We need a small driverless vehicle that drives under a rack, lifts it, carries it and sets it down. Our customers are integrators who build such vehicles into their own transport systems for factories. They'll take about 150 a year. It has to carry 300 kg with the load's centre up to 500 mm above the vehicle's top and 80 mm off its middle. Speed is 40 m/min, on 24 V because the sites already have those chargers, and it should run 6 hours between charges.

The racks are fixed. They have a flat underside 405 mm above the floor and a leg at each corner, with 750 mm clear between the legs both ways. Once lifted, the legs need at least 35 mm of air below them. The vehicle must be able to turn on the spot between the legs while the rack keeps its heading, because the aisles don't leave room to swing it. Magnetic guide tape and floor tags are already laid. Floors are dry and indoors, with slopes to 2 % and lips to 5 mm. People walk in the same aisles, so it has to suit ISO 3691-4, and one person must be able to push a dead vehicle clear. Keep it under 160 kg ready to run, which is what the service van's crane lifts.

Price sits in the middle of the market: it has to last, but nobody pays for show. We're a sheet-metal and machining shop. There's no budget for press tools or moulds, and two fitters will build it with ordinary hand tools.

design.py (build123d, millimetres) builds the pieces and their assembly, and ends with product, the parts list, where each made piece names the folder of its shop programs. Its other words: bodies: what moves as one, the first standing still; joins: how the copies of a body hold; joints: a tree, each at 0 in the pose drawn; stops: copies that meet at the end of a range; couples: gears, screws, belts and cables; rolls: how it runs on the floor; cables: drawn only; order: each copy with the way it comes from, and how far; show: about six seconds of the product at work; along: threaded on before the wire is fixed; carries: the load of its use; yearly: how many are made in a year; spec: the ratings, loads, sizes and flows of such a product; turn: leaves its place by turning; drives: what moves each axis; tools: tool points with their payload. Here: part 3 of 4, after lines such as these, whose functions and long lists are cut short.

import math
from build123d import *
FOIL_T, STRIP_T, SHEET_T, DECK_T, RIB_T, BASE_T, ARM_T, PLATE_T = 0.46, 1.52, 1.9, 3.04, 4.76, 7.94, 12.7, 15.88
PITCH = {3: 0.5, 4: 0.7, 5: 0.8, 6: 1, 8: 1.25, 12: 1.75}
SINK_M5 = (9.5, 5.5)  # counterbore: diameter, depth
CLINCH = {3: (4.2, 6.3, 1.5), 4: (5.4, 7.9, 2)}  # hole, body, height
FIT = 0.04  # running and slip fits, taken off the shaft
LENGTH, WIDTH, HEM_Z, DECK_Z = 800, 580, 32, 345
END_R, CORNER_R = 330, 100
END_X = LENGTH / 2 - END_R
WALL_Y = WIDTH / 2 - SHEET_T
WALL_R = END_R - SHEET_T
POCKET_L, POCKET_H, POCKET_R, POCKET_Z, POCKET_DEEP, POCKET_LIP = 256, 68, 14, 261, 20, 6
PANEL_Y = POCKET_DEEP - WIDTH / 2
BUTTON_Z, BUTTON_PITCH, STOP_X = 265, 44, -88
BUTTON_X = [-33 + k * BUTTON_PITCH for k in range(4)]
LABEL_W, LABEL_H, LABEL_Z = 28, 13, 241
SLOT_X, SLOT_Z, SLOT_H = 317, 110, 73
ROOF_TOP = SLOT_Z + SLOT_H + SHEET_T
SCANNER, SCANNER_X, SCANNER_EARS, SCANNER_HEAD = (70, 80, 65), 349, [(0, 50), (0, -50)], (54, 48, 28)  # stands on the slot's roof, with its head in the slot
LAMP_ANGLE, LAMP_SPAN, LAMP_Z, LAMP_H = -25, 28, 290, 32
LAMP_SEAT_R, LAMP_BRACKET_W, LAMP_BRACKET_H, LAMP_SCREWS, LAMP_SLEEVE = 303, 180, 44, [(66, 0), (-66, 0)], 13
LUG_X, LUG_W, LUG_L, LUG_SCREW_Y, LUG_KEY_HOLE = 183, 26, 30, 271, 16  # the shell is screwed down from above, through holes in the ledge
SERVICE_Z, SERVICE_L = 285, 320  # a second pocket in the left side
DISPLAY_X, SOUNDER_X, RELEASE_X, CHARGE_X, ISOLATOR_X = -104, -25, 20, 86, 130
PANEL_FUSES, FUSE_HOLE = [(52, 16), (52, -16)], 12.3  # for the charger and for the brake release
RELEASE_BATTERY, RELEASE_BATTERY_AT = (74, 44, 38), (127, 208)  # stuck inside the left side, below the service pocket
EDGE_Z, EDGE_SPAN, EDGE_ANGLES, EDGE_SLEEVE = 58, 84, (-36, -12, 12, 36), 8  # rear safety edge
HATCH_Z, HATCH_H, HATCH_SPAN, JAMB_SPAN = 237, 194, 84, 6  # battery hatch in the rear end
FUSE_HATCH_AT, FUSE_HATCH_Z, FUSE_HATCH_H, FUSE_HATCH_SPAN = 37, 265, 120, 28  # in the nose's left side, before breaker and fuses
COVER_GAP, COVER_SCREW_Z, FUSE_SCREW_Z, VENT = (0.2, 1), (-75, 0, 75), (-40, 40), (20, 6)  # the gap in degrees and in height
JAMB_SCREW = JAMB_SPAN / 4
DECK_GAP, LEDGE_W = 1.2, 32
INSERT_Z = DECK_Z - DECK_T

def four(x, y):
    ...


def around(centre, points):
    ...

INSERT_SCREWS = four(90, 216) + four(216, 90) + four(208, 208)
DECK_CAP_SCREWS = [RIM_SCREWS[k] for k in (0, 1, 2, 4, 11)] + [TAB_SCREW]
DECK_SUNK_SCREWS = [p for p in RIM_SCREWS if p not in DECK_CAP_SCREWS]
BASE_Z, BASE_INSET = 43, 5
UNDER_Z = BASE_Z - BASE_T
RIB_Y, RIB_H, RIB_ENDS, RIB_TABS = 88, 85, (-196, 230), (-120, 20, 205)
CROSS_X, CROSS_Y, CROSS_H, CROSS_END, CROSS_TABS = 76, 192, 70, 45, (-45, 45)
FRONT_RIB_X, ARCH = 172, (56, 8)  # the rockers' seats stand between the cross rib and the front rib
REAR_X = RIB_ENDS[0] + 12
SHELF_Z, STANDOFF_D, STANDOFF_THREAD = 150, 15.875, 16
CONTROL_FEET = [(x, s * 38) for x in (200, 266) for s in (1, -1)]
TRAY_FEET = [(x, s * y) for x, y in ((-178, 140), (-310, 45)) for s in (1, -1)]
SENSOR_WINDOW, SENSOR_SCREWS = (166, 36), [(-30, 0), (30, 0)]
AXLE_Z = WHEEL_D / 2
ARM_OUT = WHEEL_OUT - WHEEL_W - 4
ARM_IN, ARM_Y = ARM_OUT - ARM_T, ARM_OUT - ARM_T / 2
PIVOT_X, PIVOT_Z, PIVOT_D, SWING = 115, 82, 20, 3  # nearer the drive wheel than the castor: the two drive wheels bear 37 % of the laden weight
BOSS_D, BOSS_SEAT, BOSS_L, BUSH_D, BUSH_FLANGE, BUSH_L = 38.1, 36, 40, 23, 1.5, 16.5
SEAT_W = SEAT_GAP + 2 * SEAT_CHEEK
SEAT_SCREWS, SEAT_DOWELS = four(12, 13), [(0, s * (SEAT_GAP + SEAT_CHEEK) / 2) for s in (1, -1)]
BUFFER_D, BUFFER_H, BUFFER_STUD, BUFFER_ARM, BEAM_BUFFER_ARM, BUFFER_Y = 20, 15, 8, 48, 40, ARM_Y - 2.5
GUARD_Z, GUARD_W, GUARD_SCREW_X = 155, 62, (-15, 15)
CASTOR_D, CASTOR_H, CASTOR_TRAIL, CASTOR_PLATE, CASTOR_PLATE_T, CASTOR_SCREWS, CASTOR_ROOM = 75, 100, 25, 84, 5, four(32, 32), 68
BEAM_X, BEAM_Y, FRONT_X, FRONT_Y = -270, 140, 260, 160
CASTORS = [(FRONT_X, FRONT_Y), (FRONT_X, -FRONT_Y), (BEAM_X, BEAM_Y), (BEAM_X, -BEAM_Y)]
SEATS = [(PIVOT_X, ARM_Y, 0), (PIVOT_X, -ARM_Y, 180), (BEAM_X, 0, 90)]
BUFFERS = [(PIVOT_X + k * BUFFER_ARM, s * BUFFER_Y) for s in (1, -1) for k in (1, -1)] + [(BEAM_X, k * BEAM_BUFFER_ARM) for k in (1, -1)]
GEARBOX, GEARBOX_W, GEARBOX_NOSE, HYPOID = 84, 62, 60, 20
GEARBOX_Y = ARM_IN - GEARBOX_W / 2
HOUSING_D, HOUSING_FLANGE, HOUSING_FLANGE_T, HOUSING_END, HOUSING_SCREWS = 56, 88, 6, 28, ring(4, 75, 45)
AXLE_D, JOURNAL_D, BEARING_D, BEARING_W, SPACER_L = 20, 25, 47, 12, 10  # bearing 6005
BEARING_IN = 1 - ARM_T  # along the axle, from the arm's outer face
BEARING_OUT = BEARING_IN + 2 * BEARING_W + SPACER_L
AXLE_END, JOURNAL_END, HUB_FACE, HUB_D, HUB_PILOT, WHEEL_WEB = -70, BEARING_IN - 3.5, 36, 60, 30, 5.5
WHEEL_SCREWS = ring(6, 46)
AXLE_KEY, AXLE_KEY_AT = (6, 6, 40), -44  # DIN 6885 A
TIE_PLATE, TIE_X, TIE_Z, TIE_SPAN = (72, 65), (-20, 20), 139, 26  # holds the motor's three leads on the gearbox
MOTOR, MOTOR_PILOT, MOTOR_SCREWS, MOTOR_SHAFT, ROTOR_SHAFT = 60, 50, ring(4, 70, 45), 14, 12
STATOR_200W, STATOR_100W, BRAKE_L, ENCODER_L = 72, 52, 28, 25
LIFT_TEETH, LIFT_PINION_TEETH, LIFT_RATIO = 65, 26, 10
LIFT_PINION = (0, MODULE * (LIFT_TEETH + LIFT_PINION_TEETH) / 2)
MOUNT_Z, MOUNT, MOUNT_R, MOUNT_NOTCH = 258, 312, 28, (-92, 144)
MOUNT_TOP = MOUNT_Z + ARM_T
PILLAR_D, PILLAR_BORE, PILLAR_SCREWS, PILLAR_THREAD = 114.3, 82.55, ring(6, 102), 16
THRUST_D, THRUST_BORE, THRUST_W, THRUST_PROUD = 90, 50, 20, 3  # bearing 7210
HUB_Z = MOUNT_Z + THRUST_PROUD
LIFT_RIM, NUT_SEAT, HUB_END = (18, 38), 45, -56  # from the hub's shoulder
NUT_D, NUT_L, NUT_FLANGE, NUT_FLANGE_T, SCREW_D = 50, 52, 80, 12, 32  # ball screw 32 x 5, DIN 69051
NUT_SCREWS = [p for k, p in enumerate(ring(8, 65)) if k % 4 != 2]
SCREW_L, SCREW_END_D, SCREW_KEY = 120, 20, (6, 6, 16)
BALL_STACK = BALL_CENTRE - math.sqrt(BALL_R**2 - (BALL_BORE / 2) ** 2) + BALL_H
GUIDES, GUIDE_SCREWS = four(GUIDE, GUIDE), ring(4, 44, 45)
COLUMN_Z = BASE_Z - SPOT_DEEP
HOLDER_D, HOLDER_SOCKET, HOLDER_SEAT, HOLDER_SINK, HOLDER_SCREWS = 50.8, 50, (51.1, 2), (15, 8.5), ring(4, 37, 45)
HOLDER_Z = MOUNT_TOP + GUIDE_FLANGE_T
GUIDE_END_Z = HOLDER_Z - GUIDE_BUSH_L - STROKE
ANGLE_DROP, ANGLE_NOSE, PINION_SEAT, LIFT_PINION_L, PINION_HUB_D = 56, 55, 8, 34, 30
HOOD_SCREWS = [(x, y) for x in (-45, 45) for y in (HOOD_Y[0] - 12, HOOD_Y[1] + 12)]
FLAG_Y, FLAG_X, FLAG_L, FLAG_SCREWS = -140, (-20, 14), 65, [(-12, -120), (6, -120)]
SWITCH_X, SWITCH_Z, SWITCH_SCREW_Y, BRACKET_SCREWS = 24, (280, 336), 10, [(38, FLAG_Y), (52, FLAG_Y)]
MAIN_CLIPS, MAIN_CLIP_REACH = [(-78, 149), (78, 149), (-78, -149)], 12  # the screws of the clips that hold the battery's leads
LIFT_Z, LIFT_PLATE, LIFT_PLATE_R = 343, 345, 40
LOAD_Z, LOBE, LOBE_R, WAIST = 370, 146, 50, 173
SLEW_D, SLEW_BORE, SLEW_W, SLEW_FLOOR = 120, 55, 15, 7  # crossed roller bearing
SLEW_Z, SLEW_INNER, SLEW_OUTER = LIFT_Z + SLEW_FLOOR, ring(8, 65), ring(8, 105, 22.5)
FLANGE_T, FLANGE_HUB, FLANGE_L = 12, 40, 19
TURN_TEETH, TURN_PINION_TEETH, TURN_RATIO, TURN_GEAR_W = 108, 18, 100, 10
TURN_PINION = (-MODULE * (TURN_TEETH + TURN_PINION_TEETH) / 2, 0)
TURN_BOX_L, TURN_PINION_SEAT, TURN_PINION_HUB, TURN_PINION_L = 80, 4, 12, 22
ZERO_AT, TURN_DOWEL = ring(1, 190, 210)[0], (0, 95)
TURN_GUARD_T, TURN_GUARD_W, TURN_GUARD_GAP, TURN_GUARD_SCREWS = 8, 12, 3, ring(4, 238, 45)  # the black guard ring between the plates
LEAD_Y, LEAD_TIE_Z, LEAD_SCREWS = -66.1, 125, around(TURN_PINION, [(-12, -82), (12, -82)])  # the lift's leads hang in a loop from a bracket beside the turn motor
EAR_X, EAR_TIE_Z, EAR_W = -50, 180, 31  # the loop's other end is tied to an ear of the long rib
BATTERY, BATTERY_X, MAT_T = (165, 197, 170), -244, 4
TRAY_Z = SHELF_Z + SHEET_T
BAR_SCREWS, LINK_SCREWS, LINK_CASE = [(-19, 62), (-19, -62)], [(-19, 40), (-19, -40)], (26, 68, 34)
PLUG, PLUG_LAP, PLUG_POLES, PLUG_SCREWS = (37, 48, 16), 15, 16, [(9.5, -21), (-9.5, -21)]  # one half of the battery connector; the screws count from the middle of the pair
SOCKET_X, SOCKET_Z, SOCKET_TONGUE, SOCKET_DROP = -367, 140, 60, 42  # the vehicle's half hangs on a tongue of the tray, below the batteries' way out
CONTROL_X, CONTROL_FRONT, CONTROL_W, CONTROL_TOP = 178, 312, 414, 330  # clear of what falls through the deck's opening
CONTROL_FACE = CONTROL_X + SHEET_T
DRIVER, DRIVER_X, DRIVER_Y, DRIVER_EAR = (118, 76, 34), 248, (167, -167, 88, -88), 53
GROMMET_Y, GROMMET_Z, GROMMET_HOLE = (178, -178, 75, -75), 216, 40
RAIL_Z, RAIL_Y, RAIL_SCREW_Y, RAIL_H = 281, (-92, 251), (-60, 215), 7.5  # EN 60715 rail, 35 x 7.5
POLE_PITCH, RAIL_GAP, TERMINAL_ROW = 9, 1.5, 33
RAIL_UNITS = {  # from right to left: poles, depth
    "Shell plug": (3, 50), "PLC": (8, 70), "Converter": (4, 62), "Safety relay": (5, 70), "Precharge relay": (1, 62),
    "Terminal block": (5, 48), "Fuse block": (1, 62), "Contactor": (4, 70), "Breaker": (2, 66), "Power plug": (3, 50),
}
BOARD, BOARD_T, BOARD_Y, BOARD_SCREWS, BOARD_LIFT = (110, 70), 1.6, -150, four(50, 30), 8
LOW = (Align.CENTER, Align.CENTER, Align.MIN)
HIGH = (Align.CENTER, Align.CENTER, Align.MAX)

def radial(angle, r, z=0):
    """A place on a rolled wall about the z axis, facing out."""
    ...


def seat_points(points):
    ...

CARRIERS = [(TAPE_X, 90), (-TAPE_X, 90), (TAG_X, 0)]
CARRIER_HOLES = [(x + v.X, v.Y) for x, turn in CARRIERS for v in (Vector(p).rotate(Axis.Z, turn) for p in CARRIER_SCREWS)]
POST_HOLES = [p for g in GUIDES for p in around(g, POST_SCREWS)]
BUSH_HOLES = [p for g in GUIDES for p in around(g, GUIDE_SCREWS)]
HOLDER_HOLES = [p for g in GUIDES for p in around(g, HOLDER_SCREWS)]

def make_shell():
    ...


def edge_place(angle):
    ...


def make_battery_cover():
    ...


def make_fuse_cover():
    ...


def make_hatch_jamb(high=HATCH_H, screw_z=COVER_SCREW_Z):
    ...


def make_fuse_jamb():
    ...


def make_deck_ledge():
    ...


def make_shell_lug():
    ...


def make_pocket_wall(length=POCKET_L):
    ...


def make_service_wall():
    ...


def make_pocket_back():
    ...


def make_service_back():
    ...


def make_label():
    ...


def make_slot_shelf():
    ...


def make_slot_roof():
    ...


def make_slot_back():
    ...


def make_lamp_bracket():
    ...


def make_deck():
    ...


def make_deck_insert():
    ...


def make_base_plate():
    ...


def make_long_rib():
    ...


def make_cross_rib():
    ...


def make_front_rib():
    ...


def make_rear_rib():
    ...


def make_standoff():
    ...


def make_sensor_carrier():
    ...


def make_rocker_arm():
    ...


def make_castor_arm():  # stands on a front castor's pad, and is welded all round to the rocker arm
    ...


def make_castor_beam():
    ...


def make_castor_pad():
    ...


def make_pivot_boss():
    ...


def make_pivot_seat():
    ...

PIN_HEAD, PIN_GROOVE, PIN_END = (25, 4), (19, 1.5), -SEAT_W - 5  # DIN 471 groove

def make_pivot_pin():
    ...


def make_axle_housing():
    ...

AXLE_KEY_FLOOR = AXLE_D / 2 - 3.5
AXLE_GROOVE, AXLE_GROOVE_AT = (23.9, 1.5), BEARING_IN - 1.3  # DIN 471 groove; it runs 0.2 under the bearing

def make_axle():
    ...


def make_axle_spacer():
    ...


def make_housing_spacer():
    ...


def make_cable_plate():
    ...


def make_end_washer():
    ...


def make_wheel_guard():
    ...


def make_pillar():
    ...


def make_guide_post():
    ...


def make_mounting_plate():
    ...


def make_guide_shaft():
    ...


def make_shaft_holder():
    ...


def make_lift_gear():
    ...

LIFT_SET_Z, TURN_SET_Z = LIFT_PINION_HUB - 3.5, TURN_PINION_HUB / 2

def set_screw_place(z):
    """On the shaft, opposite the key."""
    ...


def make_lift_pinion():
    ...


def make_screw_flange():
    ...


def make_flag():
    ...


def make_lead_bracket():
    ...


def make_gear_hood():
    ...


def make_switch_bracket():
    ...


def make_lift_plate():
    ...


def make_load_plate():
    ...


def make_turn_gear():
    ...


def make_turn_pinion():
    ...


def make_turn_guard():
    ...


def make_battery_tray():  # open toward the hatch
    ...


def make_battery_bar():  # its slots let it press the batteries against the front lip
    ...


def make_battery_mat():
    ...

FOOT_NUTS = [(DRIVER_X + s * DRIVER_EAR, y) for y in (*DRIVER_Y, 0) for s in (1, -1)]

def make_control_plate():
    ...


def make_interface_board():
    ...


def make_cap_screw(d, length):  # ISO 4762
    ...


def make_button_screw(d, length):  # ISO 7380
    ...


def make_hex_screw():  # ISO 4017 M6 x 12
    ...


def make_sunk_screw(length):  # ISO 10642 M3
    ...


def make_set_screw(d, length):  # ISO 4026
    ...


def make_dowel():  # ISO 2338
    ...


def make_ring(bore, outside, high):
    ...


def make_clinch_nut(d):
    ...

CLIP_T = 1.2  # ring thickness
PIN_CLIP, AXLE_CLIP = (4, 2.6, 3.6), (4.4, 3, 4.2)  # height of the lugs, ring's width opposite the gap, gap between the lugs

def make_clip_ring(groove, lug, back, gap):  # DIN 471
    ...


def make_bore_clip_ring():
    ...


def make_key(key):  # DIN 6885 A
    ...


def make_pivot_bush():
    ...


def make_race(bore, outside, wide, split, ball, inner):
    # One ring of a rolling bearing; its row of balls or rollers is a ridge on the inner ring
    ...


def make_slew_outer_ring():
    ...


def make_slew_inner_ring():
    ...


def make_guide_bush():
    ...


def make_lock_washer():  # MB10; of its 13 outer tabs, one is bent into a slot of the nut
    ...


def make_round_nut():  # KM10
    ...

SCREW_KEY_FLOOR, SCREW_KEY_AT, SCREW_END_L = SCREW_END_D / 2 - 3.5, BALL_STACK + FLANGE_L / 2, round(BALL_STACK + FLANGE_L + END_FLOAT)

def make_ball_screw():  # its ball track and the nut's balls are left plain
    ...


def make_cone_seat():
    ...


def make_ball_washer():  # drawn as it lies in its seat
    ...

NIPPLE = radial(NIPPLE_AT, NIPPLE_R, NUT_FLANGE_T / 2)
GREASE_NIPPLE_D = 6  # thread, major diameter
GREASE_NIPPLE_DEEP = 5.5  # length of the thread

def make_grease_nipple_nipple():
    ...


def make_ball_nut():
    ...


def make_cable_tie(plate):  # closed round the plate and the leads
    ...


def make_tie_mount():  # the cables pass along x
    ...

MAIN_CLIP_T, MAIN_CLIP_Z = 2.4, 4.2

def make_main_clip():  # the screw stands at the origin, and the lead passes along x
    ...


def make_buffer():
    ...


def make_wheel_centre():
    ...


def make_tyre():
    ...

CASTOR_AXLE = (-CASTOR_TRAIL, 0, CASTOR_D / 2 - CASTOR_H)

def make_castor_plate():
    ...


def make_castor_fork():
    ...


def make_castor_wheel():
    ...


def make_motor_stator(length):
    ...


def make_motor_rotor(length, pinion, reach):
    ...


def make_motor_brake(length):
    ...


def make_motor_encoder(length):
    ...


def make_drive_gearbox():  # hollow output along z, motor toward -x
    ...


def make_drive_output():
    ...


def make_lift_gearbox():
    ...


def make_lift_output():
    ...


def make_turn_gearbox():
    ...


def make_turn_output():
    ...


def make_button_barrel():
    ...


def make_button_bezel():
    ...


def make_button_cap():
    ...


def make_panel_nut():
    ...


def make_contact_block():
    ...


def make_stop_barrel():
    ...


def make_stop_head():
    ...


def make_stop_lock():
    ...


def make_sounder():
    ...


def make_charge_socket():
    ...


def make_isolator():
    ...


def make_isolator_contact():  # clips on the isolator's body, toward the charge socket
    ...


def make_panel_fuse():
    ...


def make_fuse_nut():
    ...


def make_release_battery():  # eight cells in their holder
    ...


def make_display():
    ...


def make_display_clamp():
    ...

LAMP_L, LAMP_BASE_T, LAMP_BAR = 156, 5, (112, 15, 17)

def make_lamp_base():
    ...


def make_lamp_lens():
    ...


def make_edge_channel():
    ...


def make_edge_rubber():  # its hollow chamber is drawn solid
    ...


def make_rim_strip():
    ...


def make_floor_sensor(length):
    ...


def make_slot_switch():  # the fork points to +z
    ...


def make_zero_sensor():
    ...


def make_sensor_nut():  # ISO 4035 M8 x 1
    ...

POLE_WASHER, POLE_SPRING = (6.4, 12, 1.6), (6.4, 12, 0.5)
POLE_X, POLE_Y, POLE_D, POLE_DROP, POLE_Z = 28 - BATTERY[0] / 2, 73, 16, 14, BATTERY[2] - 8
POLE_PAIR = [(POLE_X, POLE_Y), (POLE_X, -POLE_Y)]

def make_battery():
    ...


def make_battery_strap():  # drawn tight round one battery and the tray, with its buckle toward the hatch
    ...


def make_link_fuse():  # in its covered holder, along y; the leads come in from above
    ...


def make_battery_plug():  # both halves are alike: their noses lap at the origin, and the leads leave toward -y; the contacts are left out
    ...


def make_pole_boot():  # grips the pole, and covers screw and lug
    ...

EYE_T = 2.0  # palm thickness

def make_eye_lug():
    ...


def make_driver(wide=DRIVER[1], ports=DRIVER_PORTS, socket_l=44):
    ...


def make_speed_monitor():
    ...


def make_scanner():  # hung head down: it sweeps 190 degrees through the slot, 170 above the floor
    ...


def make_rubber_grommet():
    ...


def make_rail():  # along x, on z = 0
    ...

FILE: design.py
def make_rail_unit(name):
    """A case that clips on the rail, with a row of terminals above and below its nose."""
    poles, deep = RAIL_UNITS[name]
    width = poles * POLE_PITCH
    with BuildPart() as unit:
        with Locations((0, 0, RAIL_H - 3)):
            Box(width, 88, deep - 15, align=LOW)
            Box(width, 45, deep, align=LOW)
            Box(width, 33.6, 3, align=LOW, mode=Mode.SUBTRACT)
        with Locations((0, 0, RAIL_H)):
            Box(width, 35, 1, align=HIGH, mode=Mode.SUBTRACT)
        with Locations((0, 0, RAIL_H + deep - 18)):
            with GridLocations(POLE_PITCH, 2 * TERMINAL_ROW, poles, 2):
                Cylinder(3.6, 4, mode=Mode.SUBTRACT)
    return unit.part


# Places

SIDES = (1, -1)  # left, right
DOWN = Rot(180, 0, 0)
TO_FRONT = Location(Plane.YZ)  # x to the left, y up, z forward
TO_RIGHT = Location(Plane.XZ)
TO_LEFT = Rot(0, 0, 180) * TO_RIGHT
AXLES = [Pos(0, s * ARM_OUT, AXLE_Z) * Rot(-90 * s, 0, 0) for s in SIDES]
PIVOTS = [Pos(x, y, PIVOT_Z) * Rot(0, 0, turn) * Rot(-90, 0, 0) for x, y, turn in SEATS]
GEARBOXES = [Pos(0, s * GEARBOX_Y, AXLE_Z) * TO_RIGHT for s in SIDES]
DRIVE_MOTORS = [Location(Plane((-GEARBOX_NOSE, s * GEARBOX_Y, AXLE_Z + HYPOID), (0, s, 0), (1, 0, 0))) for s in SIDES]
TIE_PLATES = [Pos(0, s * (ARM_IN - GEARBOX_W), AXLE_Z) * Rot(0, 0, 90 - 90 * s) * TO_RIGHT for s in SIDES]
LIFT_BOX = Pos(*LIFT_PINION, MOUNT_Z)
LIFT_MOTOR = LIFT_BOX * Pos(0, ANGLE_NOSE, -ANGLE_DROP) * TO_RIGHT
LIFT_MESH_ANGLE, TURN_MESH_ANGLE = 180 / LIFT_PINION_TEETH - 90, 180 / TURN_PINION_TEETH  # a gap faces the wheel's tooth
LIFT_MESH = Rot(0, 0, LIFT_MESH_ANGLE)
HUB = Pos(0, 0, HUB_Z) * Rot(0, 0, 90)
TURN_BOX = Pos(*TURN_PINION, LIFT_Z)
TURN_MOTOR = TURN_BOX * Pos(0, 0, -TURN_BOX_L) * Rot(0, 0, -90)
TURN_MESH = Rot(0, 0, TURN_MESH_ANGLE)
FLANGE_Z = LIFT_Z - FLANGE_T
SCREW_TOP = Pos(0, 0, FLANGE_Z - BALL_STACK)
SHAFT_ENDS = [Pos(x, y, GUIDE_END_Z) * DOWN for x, y in GUIDES] + [SCREW_TOP * Pos(0, 0, SCREW_END_L)]
LOOP_TIES = [Pos(x, y, z) * TO_RIGHT * Rot(0, 0, 90) for x, y, z in ((TURN_PINION[0], LEAD_Y, LEAD_TIE_Z), (EAR_X, RIB_T / 2 - RIB_Y, EAR_TIE_Z))]
CLIPS = [Pos(x, y, MOUNT_TOP) * Rot(0, 0, 0 if y > 0 else 180) for x, y in MAIN_CLIPS]
BUTTONS = [Pos(x, PANEL_Y, BUTTON_Z) * TO_RIGHT for x in BUTTON_X]
STOP = Pos(STOP_X, PANEL_Y, BUTTON_Z) * TO_RIGHT
LAMP = Pos(END_X, 0, LAMP_Z) * Rot(0, 0, LAMP_ANGLE) * Pos(LAMP_SEAT_R, 0, 0) * TO_FRONT
EDGE = Pos(-END_X, 0, EDGE_Z) * Rot(0, 0, 180 - EDGE_SPAN / 2)
HATCH = Pos(-END_X, 0, HATCH_Z) * Rot(0, 0, 180)
FUSE_HATCH = Pos(END_X, 0, FUSE_HATCH_Z) * Rot(0, 0, FUSE_HATCH_AT)
JAMBS, FUSE_JAMBS = ([hatch * side * Rot(0, 0, (span - JAMB_SPAN) / 2) for side in (Location(), DOWN)] for hatch, span in ((HATCH, HATCH_SPAN), (FUSE_HATCH, FUSE_HATCH_SPAN)))
SERVICE = {x: Pos(x, -PANEL_Y, SERVICE_Z) * TO_LEFT for x in (DISPLAY_X, SOUNDER_X, RELEASE_X, CHARGE_X, ISOLATOR_X)}
FUSES = [Pos(x, -PANEL_Y, SERVICE_Z + z) * TO_LEFT for x, z in PANEL_FUSES]
RELEASE_SEAT = Pos(RELEASE_BATTERY_AT[0], WALL_Y, RELEASE_BATTERY_AT[1]) * TO_RIGHT
ALL_BUTTONS = [*BUTTONS, SERVICE[RELEASE_X]]
SCANNER_SEAT = Pos(SCANNER_X, 0, ROOF_TOP)
FLOOR_SENSORS = [Pos(x, 0, BASE_Z) * Rot(0, 0, turn) for x, turn in CARRIERS]
SWITCHES = [Pos(SWITCH_X, FLAG_Y, z) * Rot(0, -90, 0) for z in SWITCH_Z]
RAIL = Pos(CONTROL_FACE, 0, RAIL_Z) * TO_FRONT
PCB = Pos(CONTROL_X + BOARD_LIFT, BOARD_Y, RAIL_Z) * TO_FRONT
BATTERIES = [Pos(BATTERY_X, s * BATTERY[1] / 2, TRAY_Z + MAT_T) for s in SIDES]
POLES = [battery * Pos(x, y, POLE_Z) for battery in BATTERIES for x, y in POLE_PAIR]  # from left to right
CABLE_LUGS = [pole * Rot(0, 0, 180) for pole in POLES]  # all point to the hatch
SOCKET = Pos(SOCKET_X - PLUG[2] / 2, 0, SOCKET_Z) * Rot(0, 0, 180) * TO_FRONT
PACK_PLUG = SOCKET * DOWN
BAR = Pos(BATTERY_X - BATTERY[0] / 2, 0, TRAY_Z)
LINK = BAR * Pos(LINK_SCREWS[0][0], 0, SHEET_T)
LEDGE_Z = INSERT_Z - RIB_T
TIE_MOUNTS = {  # what each is stuck on
    "Battery tray-1": [Pos(-200, 0, SHELF_Z) * DOWN, *[Pos(-308, s * 160, SHELF_Z) * Rot(0, 0, s * 60) * DOWN for s in SIDES]],
    "Long rib-1": [Pos(0, RIB_Y - RIB_T / 2, BASE_Z + RIB_H - 10) * TO_RIGHT],
    "Shell-1": [Pos(-END_X, 0, 120) * Rot(0, 0, a) * Pos(0.1 - WALL_R, 0, 0) * TO_FRONT for a in (50, 22)],
    "Deck ledge-1": [Pos(END_X, 0, LEDGE_Z) * Rot(0, 0, a) * Pos(WALL_R - LEDGE_W / 2, 0, 0) * Rot(0, 0, 90) * DOWN for a in (15, 46)],
}


def rail_place(name):
    poles = [count for count, _ in RAIL_UNITS.values()]
    k = list(RAIL_UNITS).index(name)
    return RAIL * Pos(RAIL_Y[0] + 3 + k * RAIL_GAP + POLE_PITCH * (sum(poles[:k]) + poles[k] / 2), 0)


def on(points, z, turn=Location()):
    return [Pos(x, y, z) * turn for x, y in points]


def copies(piece, places):
    return [place * piece for place in places]


def within(frames, places):
    return [frame * place for frame in frames for place in places]


if __name__ == "__main__":
    assembly = Compound(children=[
        Pos(0, 0, UNDER_Z) * make_base_plate(),  # Base plate-1
        *copies(make_long_rib(), [Pos(0, s * RIB_Y + RIB_T / 2, BASE_Z) * TO_RIGHT for s in SIDES]),  # Long rib
        Pos(CROSS_X - RIB_T / 2, 0, BASE_Z) * TO_FRONT * make_cross_rib(),  # Cross rib-1
        Pos(FRONT_RIB_X - RIB_T / 2, 0, BASE_Z) * TO_FRONT * make_front_rib(),  # Front rib-1
        Pos(REAR_X - RIB_T / 2, 0, BASE_Z) * TO_FRONT * make_rear_rib(),  # Rear rib-1
        *copies(make_dowel(), on(seat_points(SEAT_DOWELS), UNDER_Z)),  # Seat dowel
        *copies(make_pivot_seat(), [Pos(x, y, BASE_Z) * Rot(0, 0, turn) for x, y, turn in SEATS]),  # Pivot seat
        *copies(make_button_screw(8, 20), on(seat_points(SEAT_SCREWS), UNDER_Z, DOWN)),  # Seat screw
        *copies(make_buffer(), on(BUFFERS, BASE_Z)),  # Buffer
        *copies(make_pivot_pin(), within(PIVOTS, [Pos(0, 0, SEAT_W / 2)])),  # Pivot pin
        *copies(make_clip_ring(PIN_GROOVE[0], *PIN_CLIP), within(PIVOTS, [Pos(0, 0, -SEAT_W / 2 - CLIP_T)])),  # Pin circlip

        *copies(make_set_screw(6, 12), on(seat_points(SEAT_DOWELS[:1]), PIVOT_Z + (PIVOT_D - FIT) / 2 + 12)),  # Pin set screw
        *copies(make_rocker_arm(), [Pos(0, s * ARM_Y + ARM_T / 2, 0) * TO_RIGHT for s in SIDES]),  # Rocker arm
        *copies(make_castor_arm(), [Pos(FRONT_X - s * ARM_T / 2, s * ARM_IN, 0) * Rot(0, 0, 90 - 90 * s) * TO_FRONT for s in SIDES]),  # Castor arm
        Pos(BEAM_X - ARM_T / 2, 0, 0) * TO_FRONT * make_castor_beam(),  # Castor beam-1
        *copies(make_pivot_boss(), PIVOTS),  # Pivot boss
        *copies(make_pivot_bush(), within(PIVOTS, [Pos(0, 0, BOSS_L / 2), DOWN * Pos(0, 0, BOSS_L / 2)])),  # Pivot bush
        *copies(make_castor_pad(), on(CASTORS, CASTOR_H)),  # Castor pad
        *copies(make_castor_plate(), on(CASTORS, CASTOR_H)),  # Castor plate
        *copies(make_castor_fork(), on(CASTORS, CASTOR_H)),  # Castor fork
        *copies(make_castor_wheel(), on(CASTORS, CASTOR_H, Pos(CASTOR_AXLE) * TO_RIGHT)),  # Castor wheel
        *copies(make_cap_screw(6, 12), within(on(CASTORS, CASTOR_H), on(CASTOR_SCREWS, -CASTOR_PLATE_T, DOWN))),  # Castor screw
        *copies(make_axle_housing(), AXLES),  # Axle housing
        *copies(make_race(JOURNAL_D, BEARING_D, BEARING_W, 32, 2, False), within(AXLES, [Pos(0, 0, BEARING_IN), Pos(0, 0, BEARING_OUT - BEARING_W)])),  # Axle bearing outer ring
        *copies(make_race(JOURNAL_D, BEARING_D, BEARING_W, 32, 2, True), within(AXLES, [Pos(0, 0, BEARING_IN), Pos(0, 0, BEARING_OUT - BEARING_W)])),  # Axle bearing inner ring
        *copies(make_axle_spacer(), within(AXLES, [Pos(0, 0, BEARING_IN + BEARING_W)])),  # Axle spacer
        *copies(make_housing_spacer(), within(AXLES, [Pos(0, 0, BEARING_IN + BEARING_W)])),  # Housing spacer
        *copies(make_bore_clip_ring(), within(AXLES, [Pos(0, 0, BEARING_OUT)])),  # Housing circlip
        *copies(make_axle(), AXLES),  # Axle
        *copies(make_clip_ring(AXLE_GROOVE[0], *AXLE_CLIP), within(AXLES, [Pos(0, 0, BEARING_IN - CLIP_T)])),  # Axle circlip
        *copies(make_key(AXLE_KEY), within(AXLES, [Pos(AXLE_KEY_FLOOR, 0, AXLE_KEY_AT)])),  # Axle key
        *copies(make_drive_gearbox(), GEARBOXES),  # Drive gearbox
        *copies(make_drive_output(), GEARBOXES),  # Drive output
        *copies(make_motor_stator(STATOR_200W), DRIVE_MOTORS),  # Drive stator
        *copies(make_motor_rotor(STATOR_200W, 18, 44), DRIVE_MOTORS),  # Drive rotor
        *copies(make_motor_brake(STATOR_200W), DRIVE_MOTORS),  # Drive brake
        *copies(make_motor_encoder(STATOR_200W), DRIVE_MOTORS),  # Drive encoder
        *copies(make_cap_screw(6, 30), within(AXLES, on(HOUSING_SCREWS, HOUSING_FLANGE_T))),  # Housing screw
        *copies(make_end_washer(), SHAFT_ENDS),  # End washer
        *copies(make_button_screw(8, 20), within(SHAFT_ENDS, [Pos(0, 0, RIB_T)])),  # End screw
        *copies(make_cable_plate(), TIE_PLATES),  # Cable plate
        *copies(make_button_screw(6, 12), within(TIE_PLATES, on(HOUSING_SCREWS[:2], SHEET_T))),  # Cable plate screw
        *copies(make_cable_tie(SHEET_T), within(TIE_PLATES, on([(x, TIE_Z - AXLE_Z) for x in TIE_X], 0)) + LOOP_TIES[:1]),  # Cable tie
        LOOP_TIES[1] * make_cable_tie(RIB_T),  # Rib tie-1
        *copies(make_wheel_centre(), AXLES),  # Wheel centre
        *copies(make_tyre(), AXLES),  # Tyre
        *copies(make_button_screw(6, 12), within(AXLES, on(WHEEL_SCREWS, HUB_FACE + WHEEL_WEB))),  # Wheel screw
        *copies(make_wheel_guard(), [Pos(0, s * ARM_Y, GUARD_Z) * Rot(0, 0, 90 - 90 * s) for s in SIDES]),  # Wheel guard
        *copies(make_button_screw(4, 10), on([(x, s * ARM_Y) for s in SIDES for x in GUARD_SCREW_X], GUARD_Z + SHEET_T)),  # Guard screw
        *copies(make_sensor_carrier(), FLOOR_SENSORS),  # Sensor carrier
        *copies(make_floor_sensor(160), FLOOR_SENSORS[:2]),  # Tape sensor
        FLOOR_SENSORS[2] * make_floor_sensor(90),  # Tag reader-1
        *copies(make_cap_screw(4, 10), within(FLOOR_SENSORS, on(SENSOR_SCREWS, DECK_T))),  # Sensor screw
        *copies(make_cap_screw(4, 10), on(CARRIER_HOLES, BASE_Z + DECK_T)),  # Carrier screw
        *copies(make_standoff(), on(CONTROL_FEET + TRAY_FEET, BASE_Z)),  # Standoff
        *copies(make_button_screw(6, 20), on(CONTROL_FEET + TRAY_FEET, UNDER_Z, DOWN)),  # Standoff screw
        Pos(0, 0, COLUMN_Z) * make_pillar(),  # Pillar-1
        *copies(make_race(THRUST_BORE, THRUST_D, THRUST_W, 64, 5, False), [Pos(0, 0, HUB_Z - k * THRUST_W) for k in (2, 1)]),  # Lift bearing outer ring
        *copies(make_race(THRUST_BORE, THRUST_D, THRUST_W, 64, 5, True), [Pos(0, 0, HUB_Z - k * THRUST_W) for k in (2, 1)]),  # Lift bearing inner ring
        *copies(make_guide_post(), on(GUIDES, COLUMN_Z)),  # Guide post
        Pos(0, 0, MOUNT_Z) * make_mounting_plate(),  # Mounting plate-1
        *copies(make_cap_screw(6, 25), on(PILLAR_SCREWS, MOUNT_TOP)),  # Pillar screw
        *copies(make_button_screw(6, 20), on(PILLAR_SCREWS, UNDER_Z, DOWN)),  # Pillar foot screw
        *copies(make_button_screw(8, 25), on(POST_HOLES, UNDER_Z, DOWN)),  # Post screw
        *copies(make_guide_bush(), on(GUIDES, MOUNT_TOP)),  # Guide bush
        *copies(make_cap_screw(5, 25), on(BUSH_HOLES, HOLDER_Z - 5.1)),  # Bush screw
        *copies(make_guide_shaft(), on(GUIDES, GUIDE_END_Z)),  # Guide shaft
        *copies(make_shaft_holder(), on(GUIDES, HOLDER_Z)),  # Shaft holder
        LIFT_BOX * make_lift_gearbox(),  # Lift gearbox-1
        LIFT_BOX * LIFT_MESH * make_lift_output(),  # Lift output-1
        LIFT_MOTOR * make_motor_stator(STATOR_200W),  # Lift stator-1
        LIFT_MOTOR * make_motor_rotor(STATOR_200W, 18, 44),  # Lift rotor-1
        LIFT_MOTOR * make_motor_brake(STATOR_200W),  # Lift brake-1
        LIFT_MOTOR * make_motor_encoder(STATOR_200W),  # Lift encoder-1
        *copies(make_cap_screw(5, 20), on(around(LIFT_PINION, MOTOR_SCREWS), MOUNT_TOP) + on(around(TURN_PINION, MOTOR_SCREWS), LIFT_Z + PLATE_T - SINK_M5[1])),  # Gearbox screw
        LIFT_BOX * LIFT_MESH * Pos(0, 0, PINION_SEAT) * make_lift_pinion(),  # Lift pinion-1
        LIFT_BOX * LIFT_MESH * set_screw_place(PINION_SEAT + LIFT_SET_Z) * Pos(0, 0, 8) * make_set_screw(4, 8),  # Pinion set screw-1
        HUB * make_lift_gear(),  # Lift gear-1
        HUB * Pos(0, 0, -2 * THRUST_W - 1.25) * make_lock_washer(),  # Lock washer-1
        HUB * Pos(0, 0, -2 * THRUST_W - 1.25 - 11) * make_round_nut(),  # Round nut-1
        Pos(0, 0, MOUNT_TOP) * make_gear_hood(),  # Gear hood-1
        *copies(make_cap_screw(4, 10), on(HOOD_SCREWS, MOUNT_TOP + SHEET_T)),  # Hood screw
        *copies(make_main_clip(), CLIPS),  # Main clip
        *copies(make_cap_screw(4, 10), on(MAIN_CLIPS, MOUNT_TOP + MAIN_CLIP_T)),  # Clip screw
        HUB * Pos(0, 0, NUT_SEAT) * make_ball_nut(),  # Ball nut-1
        HUB * Pos(0, 0, NUT_SEAT) * NIPPLE * make_grease_nipple_nipple(),  # Grease nipple-1
        *copies(make_cap_screw(8, 25), within([HUB], on(NUT_SCREWS, NUT_SEAT + NUT_FLANGE_T))),  # Nut screw
        SCREW_TOP * make_ball_screw(),  # Ball screw-1
        SCREW_TOP * make_cone_seat(),  # Cone seat-1
        SCREW_TOP * make_ball_washer(),  # Ball washer-1
        SCREW_TOP * Pos(SCREW_KEY_FLOOR, 0, SCREW_KEY_AT) * make_key(SCREW_KEY),  # Screw key-1
        Pos(0, 0, FLANGE_Z) * make_screw_flange(),  # Screw flange-1
        Pos(0, 0, MOUNT_TOP) * make_switch_bracket(),  # Switch bracket-1
        *copies(make_slot_switch(), SWITCHES),  # Limit switch
        *copies(make_clinch_nut(3), within(SWITCHES, on([(0, s * SWITCH_SCREW_Y) for s in SIDES], -SHEET_T, DOWN))),  # Switch nut
        *copies(make_cap_screw(3, 8), within(SWITCHES, on([(0, s * SWITCH_SCREW_Y) for s in SIDES], 4))),  # Switch screw
        *copies(make_cap_screw(4, 10), on(BRACKET_SCREWS, MOUNT_TOP + SHEET_T) + on(FLAG_SCREWS + LEAD_SCREWS, LIFT_Z - SHEET_T, DOWN)),  # Bracket screw
        Pos(0, 0, LIFT_Z) * make_lift_plate(),  # Lift plate-1
        *copies(make_cap_screw(8, 35), on(GUIDES, LIFT_Z + PLATE_T - HOLDER_SINK[1])),  # Holder screw
        *copies(make_cap_screw(5, 20), on(HOLDER_HOLES, LIFT_Z + PLATE_T - SINK_M5[1])),  # Holder rim screw
        Pos(0, 0, LIFT_Z) * make_rim_strip(),  # Rim strip-1
        Pos(0, 0, LIFT_Z) * make_flag(),  # Flag-1
        Pos(0, 0, LIFT_Z) * make_lead_bracket(),  # Lead bracket-1
        Pos(*ZERO_AT, LIFT_Z + PLATE_T) * make_zero_sensor(),  # Zero sensor-1
        Pos(*ZERO_AT, LIFT_Z - 4) * make_sensor_nut(),  # Sensor nut-1
        TURN_BOX * make_turn_gearbox(),  # Turn gearbox-1
        TURN_BOX * TURN_MESH * make_turn_output(),  # Turn output-1
        TURN_MOTOR * make_motor_stator(STATOR_100W),  # Turn stator-1
        TURN_MOTOR * make_motor_rotor(STATOR_100W, 14, 30),  # Turn rotor-1
        TURN_MOTOR * make_motor_brake(STATOR_100W),  # Turn brake-1
        TURN_MOTOR * make_motor_encoder(STATOR_100W),  # Turn encoder-1
        TURN_BOX * TURN_MESH * Pos(0, 0, TURN_PINION_SEAT) * make_turn_pinion(),  # Turn pinion-1
        TURN_BOX * TURN_MESH * set_screw_place(TURN_PINION_SEAT + TURN_SET_Z) * Pos(0, 0, 8) * make_set_screw(4, 8),  # Pinion set screw-2
        Pos(0, 0, SLEW_Z) * make_slew_outer_ring(),  # Slewing outer ring-1
        Pos(0, 0, SLEW_Z) * make_slew_inner_ring(),  # Slewing inner ring-1
        *copies(make_cap_screw(5, 25), on(SLEW_OUTER, SLEW_Z + SLEW_W - SINK_M5[1])),  # Slewing screw
        Pos(0, 0, LOAD_Z) * make_turn_gear(),  # Turn gear-1
        Pos(*TURN_DOWEL, LOAD_Z - 10) * make_dowel(),  # Gear dowel-1
        Pos(0, 0, LIFT_Z + PLATE_T) * make_turn_guard(),  # Turn guard-1
        *copies(make_sunk_screw(16), on(TURN_GUARD_SCREWS, LIFT_Z + PLATE_T + TURN_GUARD_T)),  # Turn guard screw
        Pos(0, 0, LOAD_Z) * make_load_plate(),  # Load plate-1
        *copies(make_cap_screw(5, 25), on(SLEW_INNER, LOAD_Z + PLATE_T - SINK_M5[1])),  # Load plate screw
        Pos(BATTERY_X, 0, SHELF_Z) * make_battery_tray(),  # Battery tray-1
        *copies(make_button_screw(6, 12), on(CONTROL_FEET + TRAY_FEET, TRAY_Z)),  # Shelf screw
        SOCKET * make_battery_plug(),  # Battery socket-1
        *copies(make_clinch_nut(3), within([SOCKET], on(PLUG_SCREWS, -PLUG[2] / 2 - SHEET_T, DOWN))),  # Socket nut
        *copies(make_cap_screw(3, 20), within([SOCKET], on(PLUG_SCREWS, PLUG[2] / 2))),  # Socket screw
        PACK_PLUG * make_battery_plug(),  # Battery plug-1
        Pos(BATTERY_X, 0, TRAY_Z) * make_battery_mat(),  # Battery mat-1
        *copies(make_battery(), BATTERIES),  # Battery
        *copies(make_battery_strap(), within(BATTERIES, [Pos(0, 0, -MAT_T - SHEET_T)])),  # Battery strap
        BAR * make_battery_bar(),  # Battery bar-1
        LINK * make_link_fuse(),  # Link fuse-1
        *copies(make_clinch_nut(4), within([BAR], on(BAR_SCREWS, -SHEET_T, DOWN) + on(LINK_SCREWS, 0, DOWN))),  # Bar nut
        *copies(make_cap_screw(4, 8), within([BAR], on(BAR_SCREWS, SHEET_T) + on(LINK_SCREWS, SHEET_T + 3))),  # Bar screw
        *copies(make_eye_lug(), CABLE_LUGS),  # Cable lug
        *copies(make_ring(*POLE_WASHER), within(POLES, [Pos(0, 0, EYE_T)])),  # Pole washer
        *copies(make_ring(*POLE_SPRING), within(POLES, [Pos(0, 0, EYE_T + POLE_WASHER[2])])),  # Pole spring washer
        *copies(make_hex_screw(), within(POLES, [Pos(0, 0, EYE_T + POLE_WASHER[2] + POLE_SPRING[2])])),  # Pole screw
        *copies(make_pole_boot(), CABLE_LUGS),  # Pole boot
        Pos(0, 0, SHELF_Z) * make_control_plate(),  # Control plate-1
        *copies(make_clinch_nut(4), on(FOOT_NUTS, SHELF_Z, DOWN) + within([RAIL], on([(y, 0) for y in RAIL_SCREW_Y], -SHEET_T, DOWN))),  # Control nut
        *copies(make_ring(3, CLINCH[3][0], BOARD_LIFT), within([PCB], on(BOARD_SCREWS, -BOARD_LIFT))),  # Board standoff
        *copies(make_rubber_grommet(), [Pos(CONTROL_FACE, y, GROMMET_Z) * TO_FRONT for y in GROMMET_Y]),  # Grommet
        *copies(make_driver(), on([(DRIVER_X, y) for y in DRIVER_Y], TRAY_Z)),  # Motor driver
        Pos(DRIVER_X, 0, TRAY_Z) * make_speed_monitor(),  # Speed monitor-1
        SCANNER_SEAT * make_scanner(),  # Scanner-1
        *copies(make_clinch_nut(4), within([SCANNER_SEAT], on(SCANNER_EARS, -SHEET_T, DOWN))),  # Scanner nut
        *copies(make_cap_screw(4, 8), within([SCANNER_SEAT], on(SCANNER_EARS, 3))),  # Scanner screw
        RAIL * make_rail(),  # Rail-1
        *copies(make_cap_screw(4, 8), on(FOOT_NUTS, TRAY_Z + 3)),  # Control screw
        *copies(make_cap_screw(4, 6), within([RAIL], on([(y, 0) for y in RAIL_SCREW_Y], 1))),  # Rail screw
        rail_place("Shell plug") * make_rail_unit("Shell plug"),  # Shell plug-1
        rail_place("PLC") * make_rail_unit("PLC"),  # PLC-1
        rail_place("Converter") * make_rail_unit("Converter"),  # Converter-1
        rail_place("Safety relay") * make_rail_unit("Safety relay"),  # Safety relay-1
        rail_place("Precharge relay") * make_rail_unit("Precharge relay"),  # Precharge relay-1
        rail_place("Terminal block") * make_rail_unit("Terminal block"),  # Terminal block-1
        rail_place("Contactor") * make_rail_unit("Contactor"),  # Contactor-1
        rail_place("Breaker") * make_rail_unit("Breaker"),  # Breaker-1
        rail_place("Fuse block") * make_rail_unit("Fuse block"),  # Fuse block-1
        rail_place("Power plug") * make_rail_unit("Power plug"),  # Power plug-1
        PCB * make_interface_board(),  # Interface board-1
        *copies(make_cap_screw(3, 6), within([PCB], on(BOARD_SCREWS, BOARD_T))),  # Board screw
        make_shell(),  # Shell-1
        Pos(0, 0, LEDGE_Z) * make_deck_ledge(),  # Deck ledge-1
        *copies(make_shell_lug(), [Pos(x, y, BASE_Z) * Rot(0, 0, 0 if y > 0 else 180) for x, y in four(LUG_X, WALL_Y)]),  # Shell lug
        *copies(make_cap_screw(6, 16), on(four(LUG_X, LUG_SCREW_Y), BASE_Z + BASE_T)),  # Shell screw
        Pos(0, PANEL_Y, POCKET_Z) * TO_RIGHT * make_pocket_wall(),  # Pocket wall-1
        Pos(0, -PANEL_Y, SERVICE_Z) * TO_LEFT * make_service_wall(),  # Service wall-1
        Pos(0, PANEL_Y + SHEET_T, POCKET_Z) * TO_RIGHT * make_pocket_back(),  # Pocket back-1
        Pos(0, -PANEL_Y, SERVICE_Z) * TO_RIGHT * make_service_back(),  # Service back-1
        *copies(make_hatch_jamb(), JAMBS),  # Hatch jamb
        HATCH * Rot(0, 0, COVER_GAP[0] - HATCH_SPAN / 2) * make_battery_cover(),  # Battery cover-1
        *copies(make_fuse_jamb(), FUSE_JAMBS),  # Fuse jamb
        FUSE_HATCH * Rot(0, 0, COVER_GAP[0] - FUSE_HATCH_SPAN / 2) * make_fuse_cover(),  # Fuse cover-1
        *copies(make_button_screw(4, 6), within(JAMBS, [radial(JAMB_SCREW, END_R, z) for z in COVER_SCREW_Z]) + within(FUSE_JAMBS, [radial(JAMB_SCREW, END_R, z) for z in FUSE_SCREW_Z])),  # Cover screw
        Pos(SLOT_X, 0, SLOT_Z - SHEET_T) * make_slot_shelf(),  # Slot shelf-1
        Pos(SLOT_X, 0, SLOT_Z + SLOT_H) * make_slot_roof(),  # Slot roof-1
        Pos(SLOT_X - SHEET_T, 0, SLOT_Z + SLOT_H / 2) * TO_FRONT * make_slot_back(),  # Slot back-1
        LAMP * make_lamp_bracket(),  # Lamp bracket-1
        LAMP * make_lamp_base(),  # Lamp base-1
        LAMP * make_lamp_lens(),  # Lamp lens-1
        *copies(make_clinch_nut(3), within([LAMP], on(LAMP_SCREWS, -SHEET_T, DOWN))),  # Lamp nut
        *copies(make_cap_screw(3, 10), within([LAMP], on(LAMP_SCREWS, LAMP_BASE_T))),  # Lamp screw
        *copies(make_label(), [Pos(x, PANEL_Y, LABEL_Z) * TO_RIGHT for x in BUTTON_X]),  # Label
        *copies(make_button_barrel(), ALL_BUTTONS),  # Button barrel
        *copies(make_button_bezel(), ALL_BUTTONS),  # Button bezel
        BUTTONS[0] * make_button_cap(),  # Green cap-1
        BUTTONS[1] * make_button_cap(),  # Red cap-1
        BUTTONS[2] * make_button_cap(),  # Yellow cap-1
        BUTTONS[3] * make_button_cap(),  # White cap-1
        SERVICE[RELEASE_X] * make_button_cap(),  # Blue cap-1
        *copies(make_contact_block(), ALL_BUTTONS),  # Button contacts
        *copies(make_panel_nut(), ALL_BUTTONS),  # Button nut
        STOP * make_stop_barrel(),  # Stop barrel-1
        STOP * make_stop_head(),  # Stop head-1
        STOP * make_stop_lock(),  # Stop lock-1
        STOP * make_contact_block(),  # Stop contacts-1
        STOP * make_panel_nut(),  # Stop nut-1
        SERVICE[SOUNDER_X] * make_sounder(),  # Sounder-1
        SERVICE[CHARGE_X] * make_charge_socket(),  # Charge socket-1
        SERVICE[ISOLATOR_X] * make_isolator(),  # Isolator-1
        SERVICE[ISOLATOR_X] * make_isolator_contact(),  # Isolator contact-1
        *copies(make_panel_nut(), [SERVICE[x] for x in (SOUNDER_X, CHARGE_X, ISOLATOR_X)]),  # Panel nut
        FUSES[0] * make_panel_fuse(),  # Charge fuse-1
        FUSES[1] * make_panel_fuse(),  # Release fuse-1
        *copies(make_fuse_nut(), FUSES),  # Fuse nut
        RELEASE_SEAT * make_release_battery(),  # Release battery-1
        SERVICE[DISPLAY_X] * make_display(),  # Display-1
        SERVICE[DISPLAY_X] * make_display_clamp(),  # Display clamp-1
        EDGE * make_edge_channel(),  # Edge channel-1
        EDGE * make_edge_rubber(),  # Edge rubber-1
        *copies(make_cap_screw(4, 8), [edge_place(a) for a in EDGE_ANGLES]),  # Edge screw
        *copies(make_tie_mount(), sum(TIE_MOUNTS.values(), [])),  # Tie mount
        Pos(0, 0, INSERT_Z - SHEET_T) * make_deck_insert(),  # Deck insert-1
        *copies(make_clinch_nut(4), on(INSERT_SCREWS, INSERT_Z - SHEET_T, DOWN)),  # Insert nut
        Pos(0, 0, INSERT_Z) * make_deck(),  # Deck-1
        *copies(make_cap_screw(4, 8), on(INSERT_SCREWS + DECK_CAP_SCREWS, DECK_Z)),  # Deck screw
        *copies(make_sunk_screw(8), on(DECK_SUNK_SCREWS, DECK_Z)),  # Rim screw
    ])


def names(piece, first, last=None):
    """Copies first to last of a piece; with one number, the first so many."""
    return [f"{piece}-{k}" for k in (range(first, last + 1) if last else range(1, first + 1))]


def share(piece, k, count):
    """The k-th set of count copies."""
    return names(piece, (k - 1) * count + 1, k * count)


def made(name, material, finish):
    return {name: {"folder": name.lower().replace(" ", "_"), "material": material, "finish": finish}}


def unit(sold_as, material, finish, grams, **more):
    return {"bought": sold_as, "material": material, "finish": finish, "grams": grams, **more}


def female(d, points, top, bottom, pitch=None):
    return [{"male": False, "d": d, "pitch": pitch or PITCH[d], "from": [x, y, top], "to": [x, y, bottom]} for x, y in points]


def male(d, pitch, top, bottom):
    return [{"male": True, "d": d, "pitch": pitch, "from": [0, 0, top], "to": [0, 0, bottom]}]

def gear_motor(axis, sold_as, grams, box_threads):
    return {
        f"{axis} gearbox": unit(sold_as, "aluminium", "aluminium", grams[0], threads=box_threads),
        f"{axis} output": unit(sold_as, "steel", "ground steel", grams[1]),
        f"{axis} stator": unit(sold_as, "aluminium", "black paint", grams[2]),
        f"{axis} rotor": unit(sold_as, "steel", "ground steel", grams[3]),
        f"{axis} brake": unit(sold_as, "steel", "dark grey paint", 350),
        f"{axis} encoder": unit(sold_as, "pa66", "black plastic", 90),
    }


def motor_parts(axis, k=1):
    return [f"{axis} {part}-{k}" for part in ("gearbox", "output", "stator", "rotor", "brake", "encoder")]


ORANGE, FRAME_GREY, SILVER = "#e08a1c paint", "dark grey paint", "aluminium"
S235, DC01, C45, ALLOY, FREE, AL6061 = "mild steel S235", "steel DC01", "steel C45", "alloy steel 42CrMo4", "free-cutting steel 11SMnPb30", "aluminium 6061-T6"
BUTTON = "industrial push button 22 mm, momentary, flush, metal bezel, 2 NO, lit 24 V"
E_STOP = "low-profile emergency stop button 22 mm, 40 mm flat head, key release, 2 NC, 24 V 3 A"
ISOLATOR = "battery isolator switch 24 V 100 A for a 22 mm hole, with a clip-on auxiliary contact of 3 A that is closed only when it is off"
CASTOR = "AGV swivel castor, top plate 84 x 84, twin wheel 75 x 32 polyurethane, 150 kg"
WHEEL = "AGV drive wheel 150 x 40, polyurethane on aluminium, six holes on 46, 300 kg"
BALL_SCREW = "ball screw and nut 32 x 5 with wipers, thread 120 long, end keyed and tapped, 18.8 kN"
SLEWING = "bolted crossed roller bearing 55 x 120 x 15, static 29.5 kN"
THRUST = "sealed angular contact ball bearing 7210 2RS, 50 x 90 x 20, paired back to back"
LED_BAR = "red LED marker lamp 24 V 2 W, 156 x 31"
SAFETY_EDGE = "pressure-sensitive safety edge 30 x 42 in its channel, overtravel 25, bent to radius 330, four-wire, 24 V"
STATUS_DISPLAY = "status display 96 x 48 with its ratchet clamp, 24 V 3 W, RS-485"
BARREL_THREAD, RING_THREAD = male(22, 1.5, -1, -12), female(22, [(0, 0)], -SHEET_T, -SHEET_T - 5, 1.5)
SCREWS = {
    "ISO4762 M3x6": ("Board screw",), "ISO4762 M3x8": ("Switch screw",), "ISO4762 M3x10": ("Lamp screw",), "ISO4762 M3x20": ("Socket screw",), "ISO4762 M4x6": ("Rail screw",), "ISO4762 M4x8": ("Control screw", "Edge screw", "Scanner screw", "Bar screw"),
    "ISO4762 M4x10": ("Sensor screw", "Carrier screw", "Bracket screw", "Hood screw", "Clip screw"), "ISO4762 M5x20": ("Gearbox screw", "Holder rim screw"), "ISO4762 M5x25": ("Bush screw", "Load plate screw", "Slewing screw"),
    "ISO4017 M6x12": ("Pole screw",), "ISO4762 M6x12": ("Castor screw",), "ISO4762 M6x16": ("Shell screw",), "ISO4762 M6x25": ("Pillar screw",),
    "ISO4762 M6x30": ("Housing screw",), "ISO4762 M8x25": ("Nut screw",), "ISO4762 M8x35": ("Holder screw",), "ISO7380 M4x6": ("Cover screw",),
    "ISO7380 M4x10": ("Guard screw",), "ISO7380 M6x12": ("Wheel screw", "Shelf screw", "Cable plate screw"), "ISO7380 M6x20": ("Standoff screw", "Pillar foot screw"),
    "ISO7380 M8x20": ("Seat screw", "End screw"), "ISO7380 M8x25": ("Post screw",), "ISO4026 M4x8": ("Pinion set screw",), "ISO4026 M6x12": ("Pin set screw",),
    "ISO2338 6x16": ("Seat dowel", "Gear dowel"), "ISO4035 M8x1": ("Sensor nut",), "CLINCH M4": ("Control nut", "Insert nut", "Scanner nut", "Bar nut"),
    "ISO7089 M6": ("Pole washer",), "DIN137 M6": ("Pole spring washer",), "CLINCH M3": ("Switch nut", "Lamp nut", "Socket nut"), "STANDOFF M3x8": ("Board standoff",), "BEARING 6005": ("Axle bearing outer ring", "Axle bearing inner ring"),
}

PIECES = {
    **{k: v for name in ("Shell", "Pocket wall", "Pocket back", "Service wall", "Service back", "Battery cover", "Fuse cover", "Slot shelf", "Slot roof", "Slot back", "Lamp bracket", "Deck", "Deck insert") for k, v in made(name, DC01, ORANGE).items()},
    **{k: v for name in ("Deck ledge", "Shell lug", "Hatch jamb", "Fuse jamb") for k, v in made(name, S235, ORANGE).items()},
    **{k: v for name in ("Base plate", "Long rib", "Cross rib", "Front rib", "Rear rib", "Rocker arm", "Castor arm", "Castor beam", "Castor pad", "Pivot boss") for k, v in made(name, S235, FRAME_GREY).items()},
    **{k: v for name in ("Wheel guard", "Cable plate", "Gear hood", "Flag", "Lead bracket", "Switch bracket", "Battery tray", "Battery bar", "Control plate") for k, v in made(name, DC01, "zinc steel").items()},
    **{k: v for name in ("Pivot seat", "Pivot pin", "Axle", "Axle housing", "Screw flange") for k, v in made(name, C45, "blackened steel").items()},
    **{k: v for name in ("Lift gear", "Lift pinion", "Turn gear", "Turn pinion") for k, v in made(name, ALLOY, "blackened steel").items()},
    **{k: v for name in ("Pillar", "Guide post", "Shaft holder", "Standoff", "Mounting plate", "Load plate") for k, v in made(name, AL6061, SILVER).items()},
    "Lift plate": {**made("Lift plate", AL6061, SILVER)["Lift plate"], "threads": female(8, [ZERO_AT], PLATE_T, 0, 1)},
    **made("Guide shaft", C45, "ground steel"), **made("Axle spacer", FREE, "blackened steel"), **made("Housing spacer", FREE, "blackened steel"), **made("End washer", S235, "zinc steel"),
    **made("Sensor carrier", "aluminium 5052-H32", SILVER), **made("Label", "aluminium 5052-H32", SILVER), **made("Battery mat", "rubber EPDM", "black rubber"),
    **made("Turn guard", "acetal (POM)", "black plastic"), **made("Interface board", "FR4", "green plastic"),
    **{name: {"bought": size} for size, pieces in SCREWS.items() for name in pieces},
    "Deck screw": {"bought": "ISO4762 M4x8", "finish": "blackened steel"},
    "Turn guard screw": {"bought": "ISO10642 M3x16", "finish": "blackened steel"},
    "Rim screw": {"bought": "ISO10642 M3x8", "finish": ORANGE},
    **gear_motor("Drive", "brushless servo gear motor 24 V 200 W 3000 rpm with a 0.22 N m stopping brake (400 J) and a sin/cos safety encoder, hollow-shaft hypoid gearbox 30:1", (900, 370, 650, 300),
                 [t for s in SIDES for t in female(6, HOUSING_SCREWS, s * GEARBOX_W / 2, s * (GEARBOX_W / 2 - 13.5))]),
    **gear_motor("Lift", "brushless servo gear motor 24 V 200 W 3000 rpm with a 1.5 N m brake and a multi-turn safety encoder, right-angle planetary gearbox 10:1", (1100, 265, 650, 300), female(5, MOTOR_SCREWS, 0, -12)),
    **gear_motor("Turn", "brushless servo gear motor 24 V 100 W 3000 rpm with brake and encoder, planetary gearbox 100:1", (550, 580, 450, 220), female(5, MOTOR_SCREWS, 0, -12)),
    "Wheel centre": unit(WHEEL, "aluminium", SILVER, 260),
    "Tyre": unit(WHEEL, "polyurethane", "#8f9a14 plastic", 390),
    "Castor plate": unit(CASTOR, "steel", "zinc steel", 330),
    "Castor fork": unit(CASTOR, "steel", "zinc steel", 300),
    "Castor wheel": unit(CASTOR, "polyurethane", "dark grey plastic", 170),
    "Buffer": unit("steel stop 20 x 15 with a bonded polyurethane face 3 thick, stud M6 x 8", "steel", "blackened steel", 32, threads=male(6, 1, 0, -BUFFER_STUD)),
    "Pivot bush": unit("flanged composite bush 20 x 23 x 16.5, flange 30", "mild steel strip with sintered bronze and PTFE lining", "tin-plated steel", 16),
    "Pin circlip": unit("shaft circlip DIN 471 20 x 1.2, groove 19 x 1.3", "spring steel", "blackened steel", 1.3),
    "Axle circlip": unit("shaft circlip DIN 471 25 x 1.2, groove 23.9 x 1.3", "spring steel", "blackened steel", 1.8),
    "Housing circlip": unit("bore circlip DIN 472 47 x 1.75, groove 49.5 x 1.85", "spring steel", "blackened steel", 6.5, flexible=True),
    "Axle key": unit("parallel key DIN6885 A 6 x 6 x 40, steel C45", C45, "bright steel", 11),
    "Screw key": unit("parallel key DIN6885 A 6 x 6 x 16, steel C45", C45, "bright steel", 4),
    **{tie: unit("nylon cable tie 3.6 wide, drawn tight and cut off", "pa66", "black plastic", 0.5, flexible=True) for tie in ("Cable tie", "Rib tie")},
    "Main clip": unit("nylon P-clip for a 6 mm cable, 10 wide, M4", "pa66", "black plastic", 0.7),
    "Tie mount": unit("self-adhesive tie mount 12.5 x 12.5 with its nylon cable tie", "pa66", "black plastic", 1),
    "Lift bearing outer ring": unit(THRUST, "bearing steel", "ground steel", 240),
    "Lift bearing inner ring": unit(THRUST, "bearing steel", "ground steel", 230),
    "Lock washer": unit("lock washer MB10, DIN 5406", "steel", "bright steel", 16),
    "Round nut": unit("slotted round nut KM10, M50 x 1.5, DIN 981", "steel", "bright steel", 140, threads=female(THRUST_BORE, [(0, 0)], 11, 0, 1.5)),
    "Ball screw": unit(BALL_SCREW, "bearing steel", "bright steel", 810, threads=female(8, [(0, 0)], SCREW_END_L, SCREW_END_L - 20)),
    "Ball nut": unit(BALL_SCREW, "bearing steel", "grey steel", 620, threads=[{"male": False, "d": 6, "pitch": PITCH[6], "from": list(NIPPLE.position), "to": list((NIPPLE * Pos(0, 0, -8)).position)}]),
    "Grease nipple": unit("grease nipple M6, DIN 71412 A, straight", "zinc steel", "zinc steel", 3.1, threads=male(GREASE_NIPPLE_D, 1, -GREASE_NIPPLE_DEEP, 0)),
    "Cone seat": unit("conical seat DIN 6319 D 23.2, 36 x 7.5, case-hardened", "steel", "blackened steel", 32),
    "Ball washer": unit("spherical washer DIN 6319 C 21, 36 x 6.3, case-hardened", "steel", "blackened steel", 22),
    "Guide bush": unit("flanged oil-free plain bush 25 x 33 x 80, bronze with graphite plugs, 25 MPa", "bronze", "brass", 335),
    "Slewing outer ring": unit(SLEWING, "bearing steel", "ground steel", 631),
    "Slewing inner ring": unit(SLEWING, "bearing steel", "ground steel", 369, threads=female(5, SLEW_INNER, SLEW_W, 0)),
    "Limit switch": unit("slotted optical switch 24 V, slot 5", "pbt", "black plastic", 6),
    "Zero sensor": unit("inductive sensor M8 x 1, 24 V, range 2 mm", "stainless steel", "stainless steel", 12, threads=male(8, 1, 0, -32)),
    "Tape sensor": unit("magnetic tape sensor, 16 points, RS-485 Modbus, 24 V 1 W", "aluminium", "black paint", 180, threads=female(4, SENSOR_SCREWS, 0, -9)),
    "Tag reader": unit("RFID floor tag reader, RS-485 Modbus, 24 V 1 W", "abs", "black plastic", 90, threads=female(4, SENSOR_SCREWS, 0, -9)),
    "Scanner": unit("infrared safety laser scanner, PL d, two OSSD outputs, 190 degrees, protective field to 3 m, six field sets chosen by four safe inputs, 24 V 5 W", "pc", "black plastic", 480),
    "Battery": unit("sealed lead-acid battery 12 V 38 Ah, 197 x 165 x 170, M6 inserts", "abs", "black plastic", 12000, threads=female(6, POLE_PAIR, POLE_Z, POLE_Z - 12)),
    "Battery strap": unit("webbing strap 25 wide with cam buckle, 2500 N", "polyester webbing", "blue plastic", 60, flexible=True),
    "Link fuse": unit("bolt-down fuse 60 A 32 V in a covered holder", "pa66", "black plastic", 70),
    **{half: unit("two-pole battery connector, a pair of like halves 37 x 48 x 16 with shrouded spring contacts for 10 mm2, keyed for 24 V, 75 A", "pc", "red plastic", 35) for half in ("Battery socket", "Battery plug")},
    "Pole boot": unit("clip-on rubber boot for a battery terminal", "rubber", "black rubber", 4),
    "Cable lug": unit("bare ring terminal 10 mm2, M6", "copper, tinned", "tin", 3.6),
    "Motor driver": unit("brushless servo driver 24 V, 15 A rated, 30 A peak, RS-485, two-channel safe torque off, encoder looped through", "aluminium", "black paint", 280),
    "Speed monitor": unit("safe speed monitor for three encoders, PL d, 24 V 3 W: limited speed, direction, ramp, standstill and position, with a safe link to the safety relay, on a flange", "pa66", "yellow plastic", 180),
    "Rail": unit("mounting rail EN 60715 35 x 7.5, 343 long", "steel", "zinc steel", 112),
    "Shell plug": unit("keyed 50-pole plug and socket, rail clip, 24 V 5 A", "pa66", "green plastic", 100),
    "Power plug": unit("keyed three-pole plug and socket, finger-safe, rail clip, 24 V 75 A", "pa66", "grey plastic", 90),
    "PLC": unit("PLC 24 V 6 W with 16 inputs, 12 outputs and two RS-485 ports, rail clip", "abs", "light grey plastic", 350),
    "Converter": unit("DC converter 24 V to 24 V 100 W, common negative, rail clip", "abs", "blue plastic", 260),
